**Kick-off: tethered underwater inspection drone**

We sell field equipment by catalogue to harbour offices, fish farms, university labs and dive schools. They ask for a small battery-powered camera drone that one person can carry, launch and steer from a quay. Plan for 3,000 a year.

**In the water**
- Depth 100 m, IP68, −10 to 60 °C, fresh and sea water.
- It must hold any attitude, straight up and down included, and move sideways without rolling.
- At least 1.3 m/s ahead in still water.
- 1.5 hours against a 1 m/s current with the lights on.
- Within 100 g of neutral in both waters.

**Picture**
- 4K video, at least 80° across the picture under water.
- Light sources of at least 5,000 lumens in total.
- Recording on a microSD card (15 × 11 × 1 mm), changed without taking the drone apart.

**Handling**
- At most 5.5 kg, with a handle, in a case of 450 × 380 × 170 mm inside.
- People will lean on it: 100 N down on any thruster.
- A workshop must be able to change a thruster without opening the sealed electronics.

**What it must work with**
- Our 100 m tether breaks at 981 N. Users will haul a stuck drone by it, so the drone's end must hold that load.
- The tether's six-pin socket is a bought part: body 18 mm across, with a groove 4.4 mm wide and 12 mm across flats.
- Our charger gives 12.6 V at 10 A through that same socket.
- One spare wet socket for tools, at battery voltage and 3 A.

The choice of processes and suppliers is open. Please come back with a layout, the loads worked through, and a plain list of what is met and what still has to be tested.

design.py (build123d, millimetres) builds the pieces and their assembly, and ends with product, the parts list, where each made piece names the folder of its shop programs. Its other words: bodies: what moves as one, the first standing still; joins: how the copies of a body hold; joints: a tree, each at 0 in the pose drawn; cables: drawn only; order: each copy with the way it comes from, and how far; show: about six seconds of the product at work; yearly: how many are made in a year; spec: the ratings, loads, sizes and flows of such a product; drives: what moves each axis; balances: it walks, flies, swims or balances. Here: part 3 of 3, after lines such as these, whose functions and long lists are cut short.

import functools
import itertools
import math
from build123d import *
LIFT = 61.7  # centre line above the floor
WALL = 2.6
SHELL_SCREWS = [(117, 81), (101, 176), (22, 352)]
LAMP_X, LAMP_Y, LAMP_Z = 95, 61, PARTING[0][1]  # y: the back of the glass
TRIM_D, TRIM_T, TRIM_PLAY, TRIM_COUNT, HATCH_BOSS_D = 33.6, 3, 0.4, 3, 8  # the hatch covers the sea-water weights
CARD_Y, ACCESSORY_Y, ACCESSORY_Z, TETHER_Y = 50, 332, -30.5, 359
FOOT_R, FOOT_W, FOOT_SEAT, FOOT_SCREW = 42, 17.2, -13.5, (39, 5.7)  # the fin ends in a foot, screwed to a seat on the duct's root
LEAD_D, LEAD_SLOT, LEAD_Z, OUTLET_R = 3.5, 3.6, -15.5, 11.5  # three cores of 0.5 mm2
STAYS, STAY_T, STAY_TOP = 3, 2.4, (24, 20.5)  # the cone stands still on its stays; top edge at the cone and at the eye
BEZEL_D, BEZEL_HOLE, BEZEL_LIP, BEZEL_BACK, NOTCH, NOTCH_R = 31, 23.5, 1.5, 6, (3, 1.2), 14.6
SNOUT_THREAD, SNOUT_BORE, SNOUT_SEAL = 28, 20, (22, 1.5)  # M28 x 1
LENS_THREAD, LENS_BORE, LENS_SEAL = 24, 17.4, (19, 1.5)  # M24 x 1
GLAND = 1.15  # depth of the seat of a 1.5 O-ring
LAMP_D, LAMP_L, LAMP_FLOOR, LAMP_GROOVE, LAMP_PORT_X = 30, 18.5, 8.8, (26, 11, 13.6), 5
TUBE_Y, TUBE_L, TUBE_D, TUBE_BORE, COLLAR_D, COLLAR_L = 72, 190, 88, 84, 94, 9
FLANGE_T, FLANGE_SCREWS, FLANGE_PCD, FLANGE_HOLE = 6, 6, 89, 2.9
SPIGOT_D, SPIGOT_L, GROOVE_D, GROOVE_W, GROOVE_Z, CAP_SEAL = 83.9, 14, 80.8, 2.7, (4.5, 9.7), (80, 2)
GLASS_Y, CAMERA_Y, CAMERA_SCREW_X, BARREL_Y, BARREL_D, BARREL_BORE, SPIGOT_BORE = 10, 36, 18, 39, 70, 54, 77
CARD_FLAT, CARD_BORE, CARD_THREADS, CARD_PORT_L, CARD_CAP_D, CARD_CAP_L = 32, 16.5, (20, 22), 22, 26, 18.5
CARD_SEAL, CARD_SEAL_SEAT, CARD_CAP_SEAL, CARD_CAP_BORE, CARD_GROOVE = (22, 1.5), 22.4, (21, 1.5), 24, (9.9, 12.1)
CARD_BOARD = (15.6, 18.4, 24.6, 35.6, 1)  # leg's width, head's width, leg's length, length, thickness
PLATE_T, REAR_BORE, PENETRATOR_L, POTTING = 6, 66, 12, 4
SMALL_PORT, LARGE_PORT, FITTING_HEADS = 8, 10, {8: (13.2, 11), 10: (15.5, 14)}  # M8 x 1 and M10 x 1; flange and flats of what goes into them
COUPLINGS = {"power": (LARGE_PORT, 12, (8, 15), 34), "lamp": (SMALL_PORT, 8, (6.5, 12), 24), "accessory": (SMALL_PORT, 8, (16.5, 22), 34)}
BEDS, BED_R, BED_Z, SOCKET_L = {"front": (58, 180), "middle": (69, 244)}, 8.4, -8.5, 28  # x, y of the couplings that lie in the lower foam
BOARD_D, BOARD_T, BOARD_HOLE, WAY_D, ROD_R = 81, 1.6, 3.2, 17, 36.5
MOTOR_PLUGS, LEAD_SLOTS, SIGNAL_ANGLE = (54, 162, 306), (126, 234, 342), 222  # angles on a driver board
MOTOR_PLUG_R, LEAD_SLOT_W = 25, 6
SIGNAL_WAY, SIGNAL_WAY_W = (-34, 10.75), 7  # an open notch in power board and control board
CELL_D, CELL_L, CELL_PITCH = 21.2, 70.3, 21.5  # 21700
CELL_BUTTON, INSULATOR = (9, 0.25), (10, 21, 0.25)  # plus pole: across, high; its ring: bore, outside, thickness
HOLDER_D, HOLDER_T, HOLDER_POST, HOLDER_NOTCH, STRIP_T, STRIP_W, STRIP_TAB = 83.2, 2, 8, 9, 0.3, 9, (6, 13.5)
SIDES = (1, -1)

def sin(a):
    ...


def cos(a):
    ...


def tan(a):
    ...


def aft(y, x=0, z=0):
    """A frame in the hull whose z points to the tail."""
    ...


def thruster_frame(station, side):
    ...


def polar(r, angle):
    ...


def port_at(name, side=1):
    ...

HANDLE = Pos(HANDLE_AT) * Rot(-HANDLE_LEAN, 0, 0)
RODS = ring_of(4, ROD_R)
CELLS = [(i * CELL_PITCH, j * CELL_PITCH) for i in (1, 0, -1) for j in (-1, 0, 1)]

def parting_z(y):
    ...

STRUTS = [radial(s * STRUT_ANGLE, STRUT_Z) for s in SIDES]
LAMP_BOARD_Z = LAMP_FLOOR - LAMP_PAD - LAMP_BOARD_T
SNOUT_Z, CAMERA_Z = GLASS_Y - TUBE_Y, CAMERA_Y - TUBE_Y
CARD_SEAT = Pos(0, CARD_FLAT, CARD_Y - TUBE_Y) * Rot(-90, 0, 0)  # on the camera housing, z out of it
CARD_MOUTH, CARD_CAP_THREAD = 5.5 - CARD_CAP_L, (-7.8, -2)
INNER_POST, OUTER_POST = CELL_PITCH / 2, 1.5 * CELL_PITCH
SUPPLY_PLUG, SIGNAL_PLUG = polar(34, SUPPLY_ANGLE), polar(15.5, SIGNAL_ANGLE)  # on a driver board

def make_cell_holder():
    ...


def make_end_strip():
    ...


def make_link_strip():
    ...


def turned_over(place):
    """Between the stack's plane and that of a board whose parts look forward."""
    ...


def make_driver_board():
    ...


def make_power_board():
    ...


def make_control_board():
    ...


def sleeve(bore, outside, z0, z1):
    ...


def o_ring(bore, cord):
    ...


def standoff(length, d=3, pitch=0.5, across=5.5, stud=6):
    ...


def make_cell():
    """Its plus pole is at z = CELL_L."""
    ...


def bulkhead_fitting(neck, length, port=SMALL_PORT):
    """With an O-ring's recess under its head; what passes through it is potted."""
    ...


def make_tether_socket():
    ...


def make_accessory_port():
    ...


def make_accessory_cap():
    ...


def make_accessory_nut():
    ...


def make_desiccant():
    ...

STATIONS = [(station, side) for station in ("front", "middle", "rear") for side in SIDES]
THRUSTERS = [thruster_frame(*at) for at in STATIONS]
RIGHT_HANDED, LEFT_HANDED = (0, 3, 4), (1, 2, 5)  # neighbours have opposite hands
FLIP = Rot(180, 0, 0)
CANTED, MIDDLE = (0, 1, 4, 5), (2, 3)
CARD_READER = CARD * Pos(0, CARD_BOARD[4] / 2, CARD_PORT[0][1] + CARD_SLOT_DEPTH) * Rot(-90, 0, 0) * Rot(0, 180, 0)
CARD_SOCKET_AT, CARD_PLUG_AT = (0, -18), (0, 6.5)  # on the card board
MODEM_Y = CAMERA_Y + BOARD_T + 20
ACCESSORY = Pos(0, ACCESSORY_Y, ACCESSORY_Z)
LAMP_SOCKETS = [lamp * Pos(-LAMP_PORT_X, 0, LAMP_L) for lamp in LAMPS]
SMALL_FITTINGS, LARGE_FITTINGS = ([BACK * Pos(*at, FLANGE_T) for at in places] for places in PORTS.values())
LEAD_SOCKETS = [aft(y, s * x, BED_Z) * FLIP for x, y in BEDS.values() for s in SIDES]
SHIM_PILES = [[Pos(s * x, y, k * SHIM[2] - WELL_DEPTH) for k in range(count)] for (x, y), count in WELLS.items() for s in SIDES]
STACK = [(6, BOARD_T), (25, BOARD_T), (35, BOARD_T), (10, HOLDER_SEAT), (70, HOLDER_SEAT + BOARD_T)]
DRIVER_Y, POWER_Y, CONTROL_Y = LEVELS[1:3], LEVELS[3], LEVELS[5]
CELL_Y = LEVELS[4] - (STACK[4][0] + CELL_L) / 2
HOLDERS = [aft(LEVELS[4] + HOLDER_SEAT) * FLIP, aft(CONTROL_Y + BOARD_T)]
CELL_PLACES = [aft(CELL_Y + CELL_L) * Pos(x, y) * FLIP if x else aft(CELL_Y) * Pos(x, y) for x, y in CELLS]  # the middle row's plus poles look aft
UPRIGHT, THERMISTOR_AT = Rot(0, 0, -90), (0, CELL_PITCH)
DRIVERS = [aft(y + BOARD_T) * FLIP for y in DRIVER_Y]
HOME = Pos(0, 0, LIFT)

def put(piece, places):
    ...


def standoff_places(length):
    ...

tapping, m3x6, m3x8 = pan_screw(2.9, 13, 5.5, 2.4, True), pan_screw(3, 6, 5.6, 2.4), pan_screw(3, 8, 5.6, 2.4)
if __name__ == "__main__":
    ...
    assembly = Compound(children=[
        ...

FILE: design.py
        HOME * SMALL_FITTINGS[-1] * bulkhead_fitting(9, 14),  # Relief valve-1
        *put(o_ring(SMALL_PORT, 1.5), [fitting * Pos(0, 0, GLAND / 2) for fitting in SMALL_FITTINGS + LAMP_SOCKETS]),  # Fitting O-ring
        *put(o_ring(LARGE_PORT, 1.5), [fitting * Pos(0, 0, GLAND / 2) for fitting in LARGE_FITTINGS]),  # Bulkhead O-ring
        HOME * aft(TETHER_Y, 0, parting_z(TETHER_Y)) * make_tether_socket(),  # Tether socket-1
        HOME * ACCESSORY * make_accessory_port(),  # Accessory port-1
        HOME * ACCESSORY * Pos(0, 0, WALL) * make_accessory_nut(),  # Accessory nut-1
        HOME * ACCESSORY * make_accessory_cap(),  # Accessory cap-1
        *put(standoff(6), standoff_places(6)),  # Standoff 6
        *put(standoff(10), standoff_places(10)),  # Standoff 10
        *put(standoff(25), standoff_places(25)),  # Standoff 25
        *put(standoff(35), standoff_places(35)),  # Standoff 35
        *put(standoff(70), standoff_places(70)),  # Standoff 70
        *put(standoff(20), [aft(MODEM_Y - 20, s * CAMERA_SCREW_X) for s in SIDES]),  # Standoff 20
        *put(make_driver_board(), DRIVERS),  # Driver board
        HOME * aft(POWER_Y) * make_power_board(),  # Power board-1
        HOME * aft(CONTROL_Y + BOARD_T) * FLIP * make_control_board(),  # Control board-1
        *put(m3x8, [aft(CONTROL_Y) * Pos(*at) * FLIP for at in RODS]),  # Stack screw
        *put(make_cell_holder(), HOLDERS),  # Cell holder
        *put(make_cell(), CELL_PLACES),  # Cell
        *put(sleeve(*INSULATOR[:2], CELL_L - INSULATOR[2], CELL_L), CELL_PLACES),  # Insulating ring
        *put(make_end_strip(), [aft(CELL_Y + CELL_L, CELL_PITCH) * UPRIGHT, aft(CELL_Y, -CELL_PITCH) * Rot(0, 180, 0) * UPRIGHT]),  # End strip
        *put(make_link_strip(), [aft(CELL_Y + CELL_L, -CELL_PITCH / 2) * UPRIGHT, aft(CELL_Y - STRIP_T, CELL_PITCH / 2) * UPRIGHT]),  # Link strip
        HOME * aft(CELL_Y + CELL_L + STRIP_T) * Pos(*THERMISTOR_AT) * sleeve(0, 4, 0, 2.5),  # Thermistor-1
        HOME * HOLDERS[0] * Pos(-17, 20) * FLIP * make_desiccant(),  # Desiccant-1
    ])


# ---------------------------------------------------------------- the product
GREY, BLACK, A4 = "#77797d paint", "#1c1c1e plastic", "stainless steel 316"
ALU, ALU_SHEET, ANODISED = "aluminium 6061-T6", "aluminium 5052-H32", "black anodised aluminium"
MOTOR = "frameless outrunner motor 2216, 9 teeth, 12 poles, 400 KV, sensorless, potted for sea water, 0.12 N m"


def made(name, material, finish, *threads):
    return {name: {"folder": name.lower().replace(" ", "_"), "material": material, "finish": finish, **({"threads": list(threads)} if threads else {})}}


def xyz(vector):
    return [round(v, 4) for v in Vector(vector)]


def thread(male, d, pitch, z0, z1, place=Pos()):
    return {"male": male, "d": d, "pitch": pitch, "from": xyz((place * Pos(0, 0, z0)).position), "to": xyz((place * Pos(0, 0, z1)).position)}


def screw(size):
    return {"bought": size, "material": A4, "finish": "stainless steel"}


def seal(bore, cord):
    return {"bought": f"ORING {bore:g}x{cord:g}", "material": "rubber NBR", "finish": "black rubber"}


def fitting(name, grams, *threads, port=SMALL_PORT):
    return {"bought": name, "material": ALU, "finish": ANODISED, "grams": grams, "threads": [thread(True, port, 1, 0, -PLATE_T), *threads]}


def coupling_half(name, kind, contacts, male, grams):
    _, d, ends, _ = COUPLINGS[kind]
    return {"bought": f"underwater cable {name} M{d} x 1, keyed, {contacts}, 300 m, moulded on its lead", "material": "PPS and polyurethane", "finish": BLACK, "grams": grams,
            "threads": [thread(male, d, 1, *ends)]}


def wet_connector(name, kind, contacts, *grams):
    port, d, ends, _ = COUPLINGS[kind]
    return {f"{name} bulkhead": fitting(f"underwater bulkhead socket, port M{port} x 1, coupling M{d} x 1, keyed, {contacts}, 300 m, with crimped tails", grams[0], thread(True, d, 1, *ends), port=port),
            f"{name} lead plug": coupling_half("plug with O-ring and hexagon nut", kind, contacts, False, grams[1])}


MOTOR_CONTACTS = "power-coded, 3 contacts 12 A"
PIECES = {
    **made("Lower shell", "PC-ABS", GREY), **made("Upper shell", "PC-ABS", GREY), **made("Nose cover", "PC-ABS", GREY), **made("Belly hatch", "PC-ABS", GREY),
    **made("Window frame", "PC-ABS", "#3a3b3e paint"), **made("Trim weight", A4, "stainless steel"),
    **made("Keel bar", A4, "stainless steel"), **made("Levelling shim", A4, "stainless steel"),
    **made("Lower buoyancy foam", "foam", "#2c2c2e plastic"), **made("Upper buoyancy foam", "foam", "#2c2c2e plastic"),  # rigid subsea polyurethane of 220 kg/m3, not soft
    **made("Handle post", "PA6-GF30", GREY), **made("Handle bar", "PA6-GF30", GREY), **made("Handle top", "PA6-GF30", GREY),
    **made("Duct", "PA6-GF30", GREY), **made("Motor base", "PBT-GF30", BLACK), **made("Pod cap", "PA6-GF30", BLACK),
    **made("Right propeller", "PA6", BLACK), **made("Left propeller", "PA6", BLACK), **made("Propeller cone", "PA6", BLACK),
    **made("Right rotor base", ALU, ANODISED), **made("Left rotor base", ALU, ANODISED), **made("Motor shaft", A4, "stainless steel"),
    **made("Front bracket", ALU_SHEET, ANODISED), **made("Middle bracket", ALU_SHEET, ANODISED), **made("Rear bracket", ALU_SHEET, ANODISED),
    **made("Front beam", ALU_SHEET, ANODISED), **made("Rear beam", ALU_SHEET, ANODISED), **made("Tether hook", ALU_SHEET, ANODISED),
    **made("Lamp body", ALU, "aluminium", thread(True, SNOUT_THREAD, 1, GLAND, 5.3)),
    **made("Bezel", ALU, "aluminium", thread(False, SNOUT_THREAD, 1, 0.8, BEZEL_BACK)), **made("Reflector", ALU, "polished aluminium"),
    **made("Lens ring", ALU, "#2a2b2e paint", thread(False, LENS_THREAD, 1, 0.8, BEZEL_BACK)),
    **made("Pressure tube", ALU, ANODISED), **made("Rear cap", ALU, ANODISED),
    **made("Camera housing", ALU, ANODISED, thread(True, LENS_THREAD, 1, SNOUT_Z + GLAND, SNOUT_Z + 5.3), thread(False, CARD_THREADS[0], 1, 0, -7, CARD_SEAT)),
    **made("Card port", A4, "stainless steel", thread(True, CARD_THREADS[0], 1, -1.6, -7), thread(True, CARD_THREADS[1], 1, 15.6, CARD_PORT_L)),
    **made("Card cap", A4, "stainless steel", thread(False, CARD_THREADS[1], 1, *CARD_CAP_THREAD)),
    **made("Cell holder", "PC-ABS V0", BLACK), **made("End strip", "copper", "copper"), **made("Link strip", "copper", "copper"),
    **made("Driver board", "FR4", "green"), **made("Power board", "FR4", "green"), **made("Control board", "FR4", "green"),
    **made("Lamp board", "FR4", "white"), **made("Card board", "FR4", "green"), **made("Compass board", "FR4", "green"),
    "Shell screw": screw("TAPPING 2.9x13"), "Duct screw": screw("TAPPING 2.9x13"), "Bracket screw": screw("TAPPING 2.9x13"), "Beam screw": screw("TAPPING 2.9x16"),
    "Handle screw": screw("TAPPING 4.2x32"), "Fin screw": screw("TAPPING 2.2x9.5"), "Cone screw": screw("TAPPING 2.2x6.5"), "Foot screw": screw("ISO7045 M3x8"),
    "Chin screw": screw("ISO7045 M3x6"), "Chin insert": screw("INSERT M3x4"), "Hatch screw": screw("ISO10642 M3x6"), "Hatch insert": screw("INSERT M3x4"),
    "Pod screw": screw("ISO7045 M2.5x8"), "Propeller screw": screw("ISO7045 M2.5x5"), "Strut screw": screw("ISO10642 M2x8"),
    "Flange screw": screw("ISO4762 M2.5x10"), "Modem screw": screw("ISO7045 M3x6"), "Stack screw": screw("ISO7045 M3x8"),
    "Hook screw": screw("ISO7045 M3x12"), "Compass screw": screw("ISO7045 M3x6"),
    "Thrust washer": screw("ISO7089 M4"), "Shaft clip": screw("DIN6799 3.2"),
    "Window O-ring": seal(*SNOUT_SEAL), "Cap O-ring": seal(*CAP_SEAL), "Card port O-ring": seal(*CARD_SEAL), "Card cap O-ring": seal(*CARD_CAP_SEAL),
    "Lens O-ring": seal(*LENS_SEAL), "Fitting O-ring": seal(SMALL_PORT, 1.5), "Bulkhead O-ring": seal(LARGE_PORT, 1.5),
    "Bush": {"bought": "flanged plain bush 4 x 5.5 x 6, flange 9.5, plastic, for running under water", "material": "PPS with solid lubricant", "finish": "dark grey plastic", "grams": 0.15},
    "Stator": {"bought": MOTOR, "material": "laminated silicon steel and copper in epoxy", "finish": "copper", "grams": 36},
    "Magnet rotor": {"bought": MOTOR, "material": "stainless steel ring with neodymium magnets in epoxy", "finish": "blackened steel", "grams": 27},
    "Lamp LED": {"bought": "power LED XHP70, 6 V 21 W, 3000 lm, 5500 K", "material": "ceramic and silicone", "finish": "#f2ee1c plastic", "grams": 0.3},
    "Thermal pad": {"bought": "thermal pad 0.25 mm, 3 W/m K, adhesive on both faces", "material": "filled silicone", "finish": "light grey plastic", "grams": 0.15},
    "Window glass": {"bought": "toughened glass disc 26.5 x 3", "material": "glass", "finish": "clear", "grams": 4.1},
    "Lens window": {"bought": "toughened glass disc 22.5 x 2", "material": "glass", "finish": "clear", "grams": 2},
    "Camera": {"bought": "4K camera module, 1/2.3 inch, 12 MP, with 166 degree lens and video processor, 5 V 4 W", "material": "FR4, aluminium and glass", "finish": "#4b3594 plastic", "grams": 33},
    "Tether modem": {"bought": "power-line modem module, HomePlug AV to Ethernet and serial, 5 V 2 W", "material": "FR4", "finish": "green", "grams": 10},
    "Card potting": {"bought": "two-part epoxy potting resin, 1.2 ml", "material": "epoxy", "finish": BLACK, "grams": 1.4},
    "Card socket": {"bought": "microSD socket, push-pull, 12 x 11.4", "material": "stainless steel and LCP", "finish": "stainless steel", "grams": 0.4},
    "Memory card": {"bought": "microSD card 128 GB", "material": "epoxy", "finish": BLACK, "grams": 0.25},
    "Penetrator": fitting("potted cable penetrator M8 x 1, 300 m", 3.5),
    "Depth sensor": fitting("depth and temperature sensor MS5837-30BA in a bulkhead M8 x 1, 3.3 V", 3),
    "Relief valve": fitting("pressure relief valve M8 x 1, 300 m, opens outward at 0.7 bar, takes the vacuum test", 4),
    **wet_connector("Motor", "power", MOTOR_CONTACTS, 7, 6), **wet_connector("Tether", "power", "power-coded, 5 contacts 12 A", 7, 6),
    **wet_connector("Lamp", "lamp", "4 contacts 3 A", 4, 2.5), **wet_connector("Accessory", "accessory", "4 contacts 3 A", 5, 2.5),
    "Motor lead socket": coupling_half("socket", "power", MOTOR_CONTACTS, True, 10),
    "Tether socket": {"bought": "underwater tether socket, 6 pins, 12.6 V 10 A, with potted lead", "material": A4, "finish": "stainless steel", "grams": 34},
    "Accessory port": {"bought": "underwater bulkhead socket M14 x 1, 6 pins, 12 V 3 A, with potted lead", "material": A4, "finish": "stainless steel", "grams": 26, "threads": [thread(True, 14, 1, 0, 9), thread(True, 14, 1, -5, -15)]},
    "Accessory nut": {"bought": "panel nut M14 x 1", "material": A4, "finish": "stainless steel", "grams": 3, "threads": [thread(False, 14, 1, 0, 3)]},
    "Accessory cap": {"bought": "sealing cap M14 x 1", "material": A4, "finish": "stainless steel", "grams": 21, "threads": [thread(False, 14, 1, -5, -15)]},
    **{f"Standoff {n}": {"bought": f"male-female hexagon standoff M3 x {n} + 6, 5.5 across flats, aluminium", "material": ALU, "finish": "aluminium", "grams": round(0.0707 * n, 2),
                         "threads": [thread(True, 3, 0.5, -0.75, -6), thread(False, 3, 0.5, n, max(n - 6, 1))]} for n in (6, 10, 20, 25, 35, 70)},
    "Cell": {"bought": "lithium-ion cell 21700, 3.6 V 4.8 Ah", "material": "nickel-plated steel can", "finish": "#3f7fbf plastic", "grams": 69},
    "Insulating ring": {"bought": "self-adhesive fish-paper ring for the plus end of a 21700 cell, 21 x 10 x 0.25", "material": "paper", "finish": "#2f6b4f plastic", "grams": 0.08},
    "Thermistor": {"bought": "NTC thermistor 10k, epoxy bead with leads", "material": "epoxy", "finish": BLACK, "grams": 0.2},
    "Desiccant": {"bought": "silica gel sachet, self-adhesive", "material": "paper", "finish": "white", "grams": 2},
}


def copies(name, *numbers):
    return [f"{name}-{n}" for n in numbers]


def first(name, count):
    return copies(name, *range(1, count + 1))


def pair(name, k):
    return copies(name, 2 * k + 1, 2 * k + 2)


def handed(name, k):
    return f"Right {name}-{RIGHT_HANDED.index(k) + 1}" if k in RIGHT_HANDED else f"Left {name}-{LEFT_HANDED.index(k) + 1}"


def along(place, way=(0, 0, 1)):
    return xyz((place * Pos(way)).position - place.position)


def step(what, way, travel):
    return {"put": [what] if isinstance(what, str) else what, "from": list(way), "travel": travel}


AXES = [f"{station} {'left' if side > 0 else 'right'}" for station, side in STATIONS]
ABOVE, BELOW, AHEAD, ASTERN = (0, 0, 1), (0, 0, -1), (0, -1, 0), (0, 1, 0)
BODIES = {f"{axis} rotor": [f"{name}-{k + 1}" for name in ("Motor shaft", "Magnet rotor", "Thrust washer")]
          + [handed("rotor base", k), handed("propeller", k), *pair("Shaft clip", k), *pair("Propeller screw", k)]
          for k, axis in enumerate(AXES)}

# Machine screws, standoffs, bezels, fittings and the card port go in with a thread locker, for which no join is listed
JOINS = [join for k in range(6) for join in (
    *([bush, f"Motor base-{k + 1}", "press"] for bush in pair("Bush", k)), [f"Stator-{k + 1}", f"Motor base-{k + 1}", "glue"],
    [f"Motor shaft-{k + 1}", handed("rotor base", k), "glue"], [f"Magnet rotor-{k + 1}", handed("rotor base", k), "glue"], *([clip, f"Motor shaft-{k + 1}", "snap"] for clip in pair("Shaft clip", k)))]
JOINS += [join for n in (1, 2) for join in (
    [f"Hatch insert-{n}", "Lower shell-1", "press"], [f"Chin insert-{n}", "Nose cover-1", "press"],  # knurled inserts, melted in hot
    [f"Lamp LED-{n}", f"Lamp board-{n}", "solder"], [f"Lamp board-{n}", f"Thermal pad-{n}", "glue"], [f"Thermal pad-{n}", f"Lamp body-{n}", "glue"])]
JOINS += [[strip, f"Cell-{n}", "weld"] for strip, cells in (("End strip-1", (1, 4)), ("Link strip-1", (4, 10)), ("Link strip-2", (1, 7)), ("End strip-2", (7, 10))) for n in range(*cells)]
JOINS += [[name, "Cell holder-1", "glue"] for name in ("End strip-1", "Link strip-1", *first("Cell", len(CELLS)))]  # the pack is bedded in silicone
JOINS += [[ring, cell, "glue"] for ring, cell in zip(first("Insulating ring", len(CELLS)), first("Cell", len(CELLS)))]
SHIM_NAMES = [copies("Levelling shim", *range(end - len(pile) + 1, end + 1)) for pile, end in zip(SHIM_PILES, itertools.accumulate(map(len, SHIM_PILES)))]
JOINS += [[shim, under, "glue"] for pile in SHIM_NAMES for shim, under in zip(pile, ["Lower buoyancy foam-1", *pile])]  # bedded in silicone, as the keel is
JOINS += [[bar, "Lower buoyancy foam-1", "glue"] for bar in first("Keel bar", 2)] + [["Upper buoyancy foam-1", "Upper shell-1", "glue"]]
JOINS += [["Handle top-1", "Handle bar-1", "weld"], ["Window frame-1", "Nose cover-1", "glue"], ["Card board-1", "Card port-1", "glue"], ["Card potting-1", "Card board-1", "glue"], ["Card potting-1", "Card port-1", "glue"], ["Card socket-1", "Card board-1", "solder"],
          ["Desiccant-1", "Cell holder-1", "glue"], ["Thermistor-1", "Link strip-1", "glue"]]


# ---- Order of assembly
def bracket_name(k):
    return f"{STATIONS[k][0].capitalize()} bracket-{k % 2 + 1}"


def thruster_steps(k):
    n, frame = k + 1, THRUSTERS[k]
    top, bottom, root = along(frame), along(frame, BELOW), along(frame, (-1, 0, 0))
    rotor = [{"put": [handed("rotor base", k)]}, step(f"Motor shaft-{n}", top, 50), step(f"Shaft clip-{2 * n}", root, 6), step(f"Magnet rotor-{n}", bottom, 45)]
    steps = [{"put": [f"Motor base-{n}"]}, step(f"Bush-{2 * k + 1}", top, 10), step(f"Bush-{2 * k + 2}", bottom, 25), step(f"Stator-{n}", top, 35),
             step(f"@rotor {n}", top, 45), step(f"Thrust washer-{n}", bottom, 16),
             {"put": [f"Shaft clip-{2 * n - 1}"], "path": [[6 * v for v in root], [15 * v for v in bottom]]},
             step(f"Pod cap-{n}", bottom, 10), step(f"Pod screw-{n}", bottom, 22), step(handed("propeller", k), top, 46), step(pair("Propeller screw", k), top, 15),
             step(f"Duct-{n}", top, 55), step(pair("Fin screw", k), bottom, 15), *(step(name, along(frame * strut), 10) for name, strut in zip(pair("Strut screw", k), STRUTS)),
             step(f"Propeller cone-{n}", top, 10), step(first("Cone screw", STAYS * n)[-STAYS:], top, 10)]
    if STATIONS[k][0] != "middle":
        steps += [step(bracket_name(k), root, 10), step(pair("Duct screw", k), root, 30)]
    return [{"group": f"rotor {n}", "steps": rotor}, {"group": f"thruster {n}", "steps": steps}]


def window_steps(n):
    return [step(f"Window O-ring-{n}", AHEAD, 8), step(f"Window glass-{n}", AHEAD, 8), step(f"Bezel-{n}", AHEAD, 15)]


def fitting_steps(name, ring):
    return {"group": f"sealed {name}", "steps": [{"put": [name]}, step(ring, AHEAD, 12)]}


def lamp_steps(n):
    return [{"group": f"lamp board {n}", "steps": [{"put": [f"Lamp board-{n}"]}, step(f"Lamp LED-{n}", AHEAD, 8)]},
            {"group": f"lamp {n}", "steps": [{"put": [f"Lamp body-{n}"]}, step(f"@sealed Lamp bulkhead-{n}", ASTERN, 12), step(f"Thermal pad-{n}", AHEAD, 14), step(f"@lamp board {n}", AHEAD, 14),
                                             step(f"Reflector-{n}", AHEAD, 12), *window_steps(n), step(f"Lamp lead plug-{n}", ASTERN, 10)]}]


def standoffs(level):
    return step(first(f"Standoff {STACK[level][0]}", len(RODS)), AHEAD, 12)


def cap_plug(name):
    return {"put": [name], "path": [[0, 8, 0], [0, 0, 60]]}


def canted_steps(n, k):
    if STATIONS[k][0] == "front":
        return [step(f"@thruster {k + 1}", ABOVE, 90), step(pair("Foot screw", n) + pair("Beam screw", n), ABOVE, 90)]
    return [step(f"@thruster {k + 1}", along(THRUSTERS[k]), 90), step(f"Tether hook-{n - 1}", ABOVE, 30), step(pair("Hook screw", n - 2) + pair("Beam screw", n), ABOVE, 90)]


SMALL_NAMES = ["Accessory bulkhead-1", *first("Penetrator", 6), "Depth sensor-1", "Relief valve-1"]
LARGE_NAMES = ["Tether bulkhead-1", *first("Motor bulkhead", 2)]
# Thrusters and sockets go in with their leads and plugs, the core with the six leads that are potted in its cap; it is closed and tested by itself.
# The lamps' plugs and the four couplings are done up in the hand, to 0.4 N m (M8) and 0.6 N m (M12), and then laid in; the plugs on the cap where it lies, the middle one first.
# The middle thrusters are coupled last, with the top held 60 above its seat; their leads fold into hairpins. The steps move a plug without its lead
ORDER = [
    *(group for k in range(6) for group in thruster_steps(k)),
    *map(fitting_steps, SMALL_NAMES + first("Lamp bulkhead", 2), first("Fitting O-ring", len(SMALL_NAMES) + 2)),
    *map(fitting_steps, LARGE_NAMES, first("Bulkhead O-ring", len(LARGE_NAMES))),
    *({"group": f"coupling {n}", "steps": [{"put": [f"Motor lead socket-{n}"]}, step(f"Motor lead plug-{n}", AHEAD, 10)]} for n in range(1, len(LEAD_SOCKETS) + 1)),
    {"group": "keel", "steps": [{"put": ["Lower buoyancy foam-1"]}, step(first("Keel bar", 2), BELOW, 25)]},
    *lamp_steps(1), *lamp_steps(2),
    *({"group": f"cell {n}", "steps": [{"put": [f"Cell-{n}"]}, step(f"Insulating ring-{n}", along(place), 5)]} for n, place in enumerate(CELL_PLACES, 1)),
    {"group": "battery", "steps": [{"put": ["Link strip-1"]}, *(step(f"@cell {n}", AHEAD, 75) for n in (*range(4, 10), 1, 2, 3)), step("End strip-1", ASTERN, 10),
                                   step(["End strip-2", "Link strip-2"], AHEAD, 10), step("Thermistor-1", ASTERN, 10), step("Cell holder-1", ASTERN, 15), step("Desiccant-1", ASTERN, 8)]},
    # The potting is cast round the board once the socket is soldered on; as a solid it has to slide on first
    {"group": "card reader", "steps": [{"put": ["Card board-1"]}, step("Card potting-1", BELOW, 26), step("Card socket-1", ASTERN, 5)]},
    {"group": "card port", "steps": [{"put": ["Card port-1"]}, step("@card reader", ABOVE, 30), step("Card port O-ring-1", ABOVE, 22), step("Card cap O-ring-1", BELOW, 14)]},
    {"group": "camera housing", "steps": [{"put": ["Camera housing-1"]}, step("Camera-1", ASTERN, 60), step(first("Standoff 20", 2), ASTERN, 55), step("Compass board-1", ASTERN, 55),
                                          step("Compass screw-1", ASTERN, 55), step("Lens O-ring-1", AHEAD, 8), step("Lens window-1", AHEAD, 8), step("Lens ring-1", AHEAD, 15),
                                          step("@card port", BELOW, 35), step("Tether modem-1", ASTERN, 30), step(first("Modem screw", 2), ASTERN, 35),
                                          step("Cap O-ring-1", ASTERN, 14), step("Cap O-ring-2", ASTERN, 10)]},
    {"group": "core", "steps": [{"put": ["Rear cap-1"]}, *(step(f"@sealed {name}", ASTERN, 35) for name in SMALL_NAMES + LARGE_NAMES),
                                step("Cap O-ring-3", AHEAD, 14), step("Cap O-ring-4", AHEAD, 10),
                                standoffs(0), step("Driver board-1", AHEAD, 10), standoffs(1), step("Driver board-2", AHEAD, 10), standoffs(2), step("Power board-1", AHEAD, 10),
                                standoffs(3), step("@battery", AHEAD, 20), standoffs(4), step("Cell holder-2", AHEAD, 15),
                                step("Control board-1", AHEAD, 10), step(first("Stack screw", 4), AHEAD, 10),
                                step("Pressure tube-1", AHEAD, 180), step(copies("Flange screw", *range(FLANGE_SCREWS + 1, 2 * FLANGE_SCREWS + 1)), ASTERN, 25),
                                step("@camera housing", AHEAD, 20), step(first("Flange screw", FLANGE_SCREWS), AHEAD, 60)]},
    {"group": "handle", "steps": [{"put": ["Handle bar-1"]}, step("Handle top-1", along(HANDLE), 12), step("Handle post-1", along(HANDLE, BELOW), 25)]},
    {"group": "top", "steps": [{"put": ["Upper shell-1"]}, step("@handle", along(HANDLE), 20), step("Handle screw-1", along(HANDLE, BELOW), 75),
                               *(move for n, k in enumerate(MIDDLE) for move in (step(bracket_name(k), BELOW, 30), step(pair("Bracket screw", 2 * n) + pair("Bracket screw", 2 * n + 1), BELOW, 35),
                                                                                 step(f"@thruster {k + 1}", along(THRUSTERS[k], (1, 0, 0)), 50), step(pair("Duct screw", k), along(THRUSTERS[k], (-1, 0, 0)), 35))),
                               step("Upper buoyancy foam-1", BELOW, 70)]},
    {"group": "nose", "steps": [{"put": ["Nose cover-1"]}, step("Window frame-1", ASTERN, 70), step(first("Chin insert", 2), BELOW, 8)]},
    {"put": ["Lower shell-1"]}, step(first("Hatch insert", 2), BELOW, 12), step("Accessory port-1", BELOW, 25), step("Accessory nut-1", ABOVE, 40), step("@keel", ABOVE, 70),
    step("Front beam-1", ABOVE, 70), step("Rear beam-1", ABOVE, 30),
    *(move for n, k in enumerate(CANTED) for move in canted_steps(n, k)), *(step(shim, ABOVE, 25) for pile in SHIM_NAMES for shim in pile),
    step("@core", ABOVE, 130), *({"put": [f"@lamp {n}"], "path": [[0, 0, 6.5], [0, -30, 40]]} for n in (1, 2)),
    *map(cap_plug, ["Accessory lead plug-1", *pair("Motor lead plug", 2), "Tether lead plug-1"]), step("Tether socket-1", ABOVE, 60),
    *(step(f"@coupling {n}", ABOVE, 60) for n in range(1, len(LEAD_SOCKETS) + 1)),
    step("@top", ABOVE, 80), step(first("Shell screw", 2 * len(SHELL_SCREWS)), BELOW, 70), step("@nose", AHEAD, 70), step(first("Chin screw", 2), BELOW, 30),
    *(step(name, BELOW, 15) for name in first("Trim weight", TRIM_COUNT)[::-1]),
    step("Belly hatch-1", BELOW, 10), step(first("Hatch screw", 2), BELOW, 12), step("Memory card-1", BELOW, 20), step("Card cap-1", BELOW, 15), step("Accessory cap-1", BELOW, 20),
]


# ---- Wiring. Places on the boards are in the stack's own plane
POWER_PLUGS = {"tether": (-12.5, -7.7), "pair": (8.3, 2), "accessory": (5.8, 26), "left lamp": (17.5, 3), "right lamp": (-3, 17.5), "link": (-26.3, 7), "balance": (-25.7, 20),
               "driver 1": (15.2, -7.6), "driver 2": (-12.5, 5.5)}
BATTERY_PLUG, BATTERY_PITCH, BATTERY_PLUG_L = (0, -27), 7.2, 33  # XT60, lying on the power board's back: its pins, and its length when mated
CONTROL_PLUGS = {"driver 2": (-12, 2), "link": (-16, 20), "driver 1": (-12, 11), "depth": (-22, -12), "modem": (20, -8), "compass": (19, -18)}
COMPASS_PLUG, LAMP_WIRES = (0, -20), (-6.7, 2.6)  # the lamp board's holes: place and pitch
CAP_Y = TUBE_Y + TUBE_L + FLANGE_T
INSIDE_Y, OUTSIDE_Y, PLUG_END_Y = CAP_Y - PLATE_T, CAP_Y + PENETRATOR_L, CAP_Y + COUPLINGS["power"][3]
MATED = {"VH": 16.5, "XT30": 20, "XH": 9.8, "PH": 8, "GH": 7.3}  # heights of the plugs over their boards
XT30_HEADER = 11


def cable(d, colour, points, side=1):
    flip = lambda v: (side * v[0], v[1], v[2])
    return {"d": d, "finish": f"{colour} rubber", "through": [["hull", xyz(Vector(flip(at)) + Vector(0, 0, LIFT)), xyz(Vector(flip(way)).normalized())] for at, way in points]}


def in_stack(place, y, way=AHEAD):
    return (place[0], y, -place[1]), way


def port(name, y):
    return in_stack(port_at(name), y)


def motor_root(station):
    frame = thruster_frame(station, 1)
    return [(tuple((frame * Pos(-r, 0, LEAD_Z)).position), along(frame, (-1, 0, 0))) for r in (FOOT_R, FOOT_R + 1)]


def u_turn(start, end, y, way):
    """Half a circle from one place in the stack's plane to another; way is how it sets out."""
    (a, _), (b, _) = in_stack(start, y), in_stack(end, y)
    a, b = Vector(a), Vector(b)
    return [(tuple(a), way), (tuple((a + b) / 2 + Vector(way) * (b - a).length / 2), tuple(b - a)), (tuple(b), tuple(-Vector(way)))]


def s_bend(start, end):
    """Two arcs between two points at which a cable runs the same way."""
    (a, way), (b, _) = start, end
    a, b, way = Vector(a), Vector(b), Vector(way)
    chord = (b - a).normalized()
    return [start, (tuple((a + b) / 2), tuple(chord * 2 * chord.dot(way) - way)), end]


def shift(start, end, y0, y1, onward=True):
    """From one place in the stack's plane to another, setting out from y0 toward y1: on to y1, or else over an arch as high as y1 and back to y0."""
    way = ASTERN if y1 > y0 else AHEAD
    r, level = abs(y1 - y0) / (1 + onward), (y0 + y1) / 2 if onward else y1
    a, b = (Vector(in_stack(place, level)[0]) for place in (start, end))
    ends = in_stack(start, y0, way), in_stack(end, y1, way) if onward else in_stack(end, y0, tuple(-Vector(way)))
    if (b - a).length < 2 * r + 0.5:
        return s_bend(*ends) if onward else u_turn(start, end, y0, way)
    across = (b - a).normalized()
    return [ends[0], (tuple(a + across * r), tuple(across)), (tuple(b - across * r), tuple(across)), ends[1]]


def detour(start, corner, end, y0, y1):
    """As shift, but round a corner on the way."""
    r, level = abs(y1 - y0) / 2, (y0 + y1) / 2
    a, b, c = (Vector(in_stack(place, level)[0]) for place in (start, corner, end))
    out, on = (b - a).normalized(), (c - b).normalized()
    cut = r * tan(out.get_angle(on) / 2)
    return [in_stack(start, y0), *((tuple(at), tuple(way)) for at, way in ((a + out * r, out), (b - out * cut, out), (b + on * cut, on), (c - on * r, on))), in_stack(end, y1)]


def service_loop(start, end, y0, y1, r):
    """Nearly a whole turn round the housing's axis, so that both ends stay plugged in while the housing stands 80 off the tube."""
    first, bend = math.degrees(math.atan2(start[1], start[0])), 4
    turn = [(in_stack(polar(r, angle), y0 - bend - k * 1.5)[0], (-sin(angle), 0, -cos(angle))) for k, angle in enumerate(first + 40 + 50 * n for n in range(6))]
    return [in_stack(start, y0), *turn, in_stack(end, y1)]


def to_cap(name, x, z):
    """From beside the tube round to its penetrator."""
    return u_turn((x, -z), port_at(name), OUTSIDE_Y, ASTERN)


def bed_ends(station):
    x, y = BEDS[station]
    return ((x, y - COUPLINGS["power"][3], BED_Z), ASTERN), ((x, y + SOCKET_L, BED_Z), ASTERN)


INBOARD, TETHER_LEAD_D = (-1, 0, 0), 6
LAMP_END = (LAMP_X - LAMP_PORT_X, LAMP_Y + LAMP_L + COUPLINGS["lamp"][3], LAMP_Z)
(FRONT_PLUG, FRONT_SOCKET), (MIDDLE_PLUG, MIDDLE_SOCKET) = map(bed_ends, BEDS)
WET_LEADS = [
    motor_root("front") + [((86, 126, -21), INBOARD), ((72, 126, -17.5), (-1, 0, 0.45)), ((58, 141, BED_Z), ASTERN), FRONT_PLUG],
    [FRONT_SOCKET, ((53, 230, BED_Z), ASTERN)] + to_cap("front", 53, BED_Z),
    motor_root("middle") + [((83, 197.5, -3), (0.4, -1, -0.1)), ((91.5, 184, -6), (0.4, -1, -0.1)), ((80.5, 167.5, -7.5), (-1, 0, -0.1)), ((69, 179, BED_Z), ASTERN), MIDDLE_PLUG],
    [MIDDLE_SOCKET, ((56, 292, -4), (-1, 0.5, 0.05)), ((36, 296, -5.5), (-1, 0, -0.12)), ((22, 295, -7.5), (-1, -0.15, -0.15)), port("middle", OUTSIDE_Y)],
    motor_root("rear") + [port("rear", PLUG_END_Y)],
    [(LAMP_END, ASTERN), ((79, 114.5, 6), (-1, 0, -0.2)), ((60.5, 114.5, 0.5), (-1, 0, -0.3)), ((49.5, 126, -2.5), ASTERN)] + to_cap("lamp", 49.5, -2.5),
]
CABLES = [cable(LEAD_D, "black", lead, side) for lead in WET_LEADS for side in SIDES]
CABLES += [cable(TETHER_LEAD_D, "black", s_bend(((0, TETHER_Y - 9, parting_z(TETHER_Y)), AHEAD), port("tether", PLUG_END_Y))),
           cable(LEAD_D, "black", [((0, ACCESSORY_Y, ACCESSORY_Z + 12), ABOVE), ((0, ACCESSORY_Y, -10), ABOVE), port("accessory", ACCESSORY_Y - 14), port("accessory", PLUG_END_Y)])]

# Inside, the leads are flat: d is one core. Motors and lamps AWG 20, charge AWG 16, battery and driver supply AWG 14, signals AWG 24 to 28
CAP_END, POWER_FACE = DRIVER_Y[0] + BOARD_T + 2, POWER_Y + BOARD_T
# motor phases: forward through the slots, and over into their plugs; each board has one middle thruster
for y, r, ports in zip(DRIVER_Y, (MOTOR_PLUG_R, MOTOR_PLUG_R + 4), ((("rear", 1), ("middle", 1), ("rear", -1)), (("front", 1), ("front", -1), ("middle", -1)))):
    for at, slot, plug in zip(ports, LEAD_SLOTS[::-1], MOTOR_PLUGS[::-1]):
        top, way = y - MATED["VH"], polar(r, -slot)
        CABLES.append(cable(1.7, "blue", shift(port_at(*at), way, INSIDE_Y, CAP_END) + shift(way, polar(MOTOR_PLUG_R, -plug), top, top - 5.2, False)))

# lamps, tether and accessory, through the middle of both driver boards to the power board.
# They are cut 40 longer, to be plugged with that board lifted, and the spare lies folded between the driver boards
TETHER_PORT = port_at("tether")
for name, start, way, d, plug in (("tether", TETHER_PORT, (-3.5, -4), 2.2, "VH"), ("pair", (2, TETHER_PORT[1]), (4, -4), 1.3, "GH"), ("accessory", port_at("accessory"), (2.5, 5), 1.3, "XH"),
                                  ("left lamp", port_at("lamp"), (5.5, 1), 1.7, "VH"), ("right lamp", port_at("lamp", -1), (-3, 5), 1.7, "VH")):
    CABLES.append(cable(d, "black", shift(start, way, INSIDE_Y, CAP_END) + shift(way, POWER_PLUGS[name], DRIVER_Y[1] - 1, POWER_FACE + MATED[plug])))
for s, colour in zip(SIDES, ("red", "black")):
    x, z = LAMP_X + LAMP_WIRES[0], LAMP_Z + s * LAMP_WIRES[1] / 2
    wire = [((LAMP_END[0], LAMP_Y + LAMP_L - PLATE_T + POTTING, LAMP_Z + s * 0.6), AHEAD), ((x, LAMP_Y + LAMP_FLOOR, z), AHEAD), ((x, LAMP_Y + LAMP_BOARD_Z, z), AHEAD)]
    CABLES += [cable(1, colour, wire, side) for side in SIDES]
# supply of the driver boards: the first one's passes through a slot of the second; both sweep across the gap, and reach their XT30 with the power board lifted 30
SUPPLY, SUPPLY_WAY, SUPPLY_TOP = turned_over(SUPPLY_PLUG), polar(35, 234), POWER_FACE + MATED["XT30"]
for lead, start, corner, plug in ((shift(SUPPLY, SUPPLY_WAY, DRIVER_Y[0], DRIVER_Y[1] + 4), SUPPLY_WAY, (-3, -23), POWER_PLUGS["driver 1"]), ([], SUPPLY, (-9, -17), POWER_PLUGS["driver 2"])):
    CABLES.append(cable(2.4, "red", [*lead, *detour(start, corner, plug, DRIVER_Y[1], SUPPLY_TOP), in_stack(plug, POWER_FACE + XT30_HEADER)]))
# signals: side by side through the notches of power board, holders and control board
SIGNAL, CONTROL_TOP, OVER_PLUGS = turned_over(SIGNAL_PLUG), CONTROL_Y - MATED["GH"], POWER_FACE + MATED["VH"] + 3
LANES = {name: (SIGNAL_WAY[0] + dx, SIGNAL_WAY[1] + dy) for name, dx, dy in (("link", 0, -1), ("driver 1", 0, 0.2), ("driver 2", 0, -2.2), ("depth", 0, 1.4), ("balance", -2, 2))}
SIGNALS = {"link": [in_stack(POWER_PLUGS["link"], POWER_FACE + MATED["GH"] - 0.1, ASTERN), *shift(POWER_PLUGS["link"], LANES["link"], POWER_FACE + MATED["GH"], POWER_FACE + MATED["GH"] + 4, False)],
           "driver 1": shift(SIGNAL, (-5, -1), DRIVER_Y[0] - MATED["GH"], DRIVER_Y[1] + 4) + shift((-5, -1), LANES["driver 1"], OVER_PLUGS + 9, OVER_PLUGS),
           "driver 2": shift(SIGNAL, LANES["driver 2"], DRIVER_Y[1] - MATED["GH"], OVER_PLUGS),
           "depth": shift(port_at("sensor"), (0, 0), INSIDE_Y, CAP_END) + shift((0, 0), LANES["depth"], OVER_PLUGS + 11, OVER_PLUGS + 2)}
CABLES += [cable(1, "grey", way + shift(LANES[name], CONTROL_PLUGS[name], CONTROL_TOP, CONTROL_TOP - 3.5, False)) for name, way in SIGNALS.items()]
# the battery: its two ends loop round to the XT60 plug, long enough to mate it before the pack is seated; the taps and the thermistor share the balance plug
PACK_END, PLUG_Y, PLUG_END = CELL_Y + CELL_L + STRIP_T, POWER_Y - 4.2, BATTERY_PLUG[1] + BATTERY_PLUG_L
for s, colour, y in ((1, "black", PACK_END), (-1, "red", CELL_Y)):
    end, pole, up = (s * OUTER_POST, -INNER_POST), s * BATTERY_PITCH / 2, PLUG_Y - PACK_END
    loop = [in_stack((end[0], end[1] + up), PLUG_Y, BELOW), in_stack((end[0], PLUG_END), PLUG_Y, BELOW)]
    loop += [in_stack(((end[0] + pole) / 2, PLUG_END + abs(end[0] - pole) / 2), PLUG_Y, (-s, 0, 0)), in_stack((pole, PLUG_END), PLUG_Y, ABOVE)]
    CABLES.append(cable(2.4, colour, [in_stack(end, y, ASTERN)] * (s < 0) + [in_stack(end, PACK_END, ASTERN), *loop]))
FIRST_TAP, BALANCE_TOP = (OUTER_POST - 2, INNER_POST), POWER_FACE + MATED["PH"]
TAPS = [(-3, [], (-CELL_PITCH, CELL_PITCH), PACK_END), (-1, shift((CELL_PITCH + 4, INNER_POST), FIRST_TAP, CELL_Y, CELL_Y + 20), FIRST_TAP, PACK_END + 0.5),
        (2, [], THERMISTOR_AT, PACK_END + 2.5)]  # its pin's place in the plug, its way to the holder, its hole there
for k, (pin, lead, place, y) in enumerate(TAPS):
    lane, end = (LANES["balance"][0], LANES["balance"][1] - 1.5 * k), (POWER_PLUGS["balance"][0] + pin, POWER_PLUGS["balance"][1])
    CABLES.append(cable(1, "white", lead + shift(place, lane, y, y + 6.5) + shift(lane, end, BALANCE_TOP, BALANCE_TOP + 4, False)))
# modem, compass, camera and memory card
CARD_PLUG, CARD_WAY = (CARD_READER * Pos(*CARD_PLUG_AT, CARD_BOARD[4] + 6.3)).position, (11.5, 18)
CABLES += [cable(1, "grey", service_loop(CONTROL_PLUGS["modem"], (6, -7), CONTROL_TOP, MODEM_Y + BOARD_T + 4, 20)),
           cable(1, "grey", service_loop(CONTROL_PLUGS["compass"], COMPASS_PLUG, CONTROL_TOP, MODEM_Y, 25) + [in_stack(COMPASS_PLUG, CAMERA_Y + BOARD_T + MATED["GH"])]),
           cable(3, "grey", [in_stack((0, -6), MODEM_Y), in_stack((0, -6), CAMERA_Y + 6.6)]),
           cable(0.8, "grey", u_turn((0, -CARD_PLUG.Z), CARD_WAY, CARD_PLUG.Y, ASTERN)[:-1] + shift(CARD_WAY, (CARD_WAY[0], 12.5), CARD_PLUG.Y, CAMERA_Y + 6.6))]

SPIN = 1080
product = {
    "name": "FIFISH V6 Expert underwater drone (ROV)",
    "yearly": 3000,
    "pieces": PIECES,
    "bodies": {"hull": ["Lower shell-1"], **BODIES},
    "joins": JOINS,
    "joints": [{"name": f"{axis} thruster", "type": "hinge", "on": "hull", "moves": f"{axis} rotor", "at": xyz((HOME * frame).position), "axis": along(frame)} for axis, frame in zip(AXES, THRUSTERS)],
    # 400 KV gives 0.12 N m at 5 A and 0.19 at 8 A. At 3300 rpm the propeller asks 0.12 N m; it pushes 22 N at rest and 11 N at 1.5 m/s
    "drives": [{"joint": f"{axis} thruster", "by": [f"Stator-{n}", f"Magnet rotor-{n}"], "rated": 0.12, "peak": 0.19, "speed": 19800} for n, axis in enumerate(AXES, 1)],
    "balances": True,  # it swims level, its centre of mass 2 under that of its buoyancy: a little buoyant in the sea, as drawn, and neutral in fresh water with the weights under the hatch taken out
    # Battery rail: 3 x 3 cells, 10.8 V, 14.4 Ah, on an XT60 and a balance plug; 30 A fuse, cell protection with thermistor and cut-off on the power board.
    #   The housing is no part of the circuit, and no pin of the tether socket carries battery volts.
    #   Charged at 12.6 V 10 A through the tether socket, a wet plug of 12 A, an ideal diode and a 12 A fuse; the 5 V rail stays off meanwhile.
    #   Switched on by the hand controller, whose 9 V on the tether's WAKE core lights an optocoupler.
    #   Six motors: 5 A rated, 8 A peak, one sensorless driver each, three to a driver board; a three-core lead through a wet plug of 12 A to each stator.
    #   The control board shares out the thrust so that a driver board draws 15 A at most, and the battery 25 A.
    #   Two lamps: 6 V 3.3 A, a current regulator and a 5 A fuse each on the power board; a two-core lead through a penetrator and a wet plug, two contacts to a pole, to each lamp board.
    #   The water cools them: while the depth sensor reads air, the control board dims them to a twentieth.
    #   Accessory port: battery volts, 3 A fuse on the power board.
    # 5 V 2 A, converter on the power board, on only with WAKE: control board, and from there the tether modem, the camera and its card board.
    # 3.3 V 0.3 A, regulator on the control board: processor, gyro, compass board, depth sensor, the accessory's transceiver.
    #   The compass stands 57 ahead of the cells, where their current adds 2 uT to the level field at cruise.
    # Stop: the drivers run only while the control board holds RUN high. The pilot's motor lock, a lost link, a loose lead or a dead rail lets DRVOFF rise, fed from the drivers' own battery rail.
    # The current limit, the dimming and the watch on the link are the firmware's work; only the boards that carry them out are designed
    "cables": CABLES,
    "order": ORDER,
    "show": [{"light": True, "seconds": 0.5},
             {"move": {f"{AXES[k]} thruster": SPIN * (-1 if k in RIGHT_HANDED else 1) for k in CANTED}, "seconds": 1.8, "steady": True},
             {"move": {f"{AXES[k]} thruster": SPIN * (-1 if k in RIGHT_HANDED else 1) for k in MIDDLE}, "seconds": 1.8, "steady": True},
             {"move": {f"{axis} thruster": 0 for axis in AXES}, "seconds": 2, "steady": True}],
    "spec": {"size": [383, 331, 143], "grams": 4600, "depth_m": 100, "volts": 10.8, "watts": 104, "run_hours": 1.5, "ip": 68, "celsius": [-10, 60],
             "loads": [{"on": f"Duct-{k + 1}", "newtons": 100, "way": BELOW, "at": xyz((HOME * THRUSTERS[k]).position)} for k in (0, 2, 4)]  # a hand that leans on a duct
             + [{"on": "Tether socket-1", "newtons": 981, "way": ASTERN, "at": [0, TETHER_Y + 15, LIFT + parting_z(TETHER_Y)]}]},  # the tether's breaking load
}
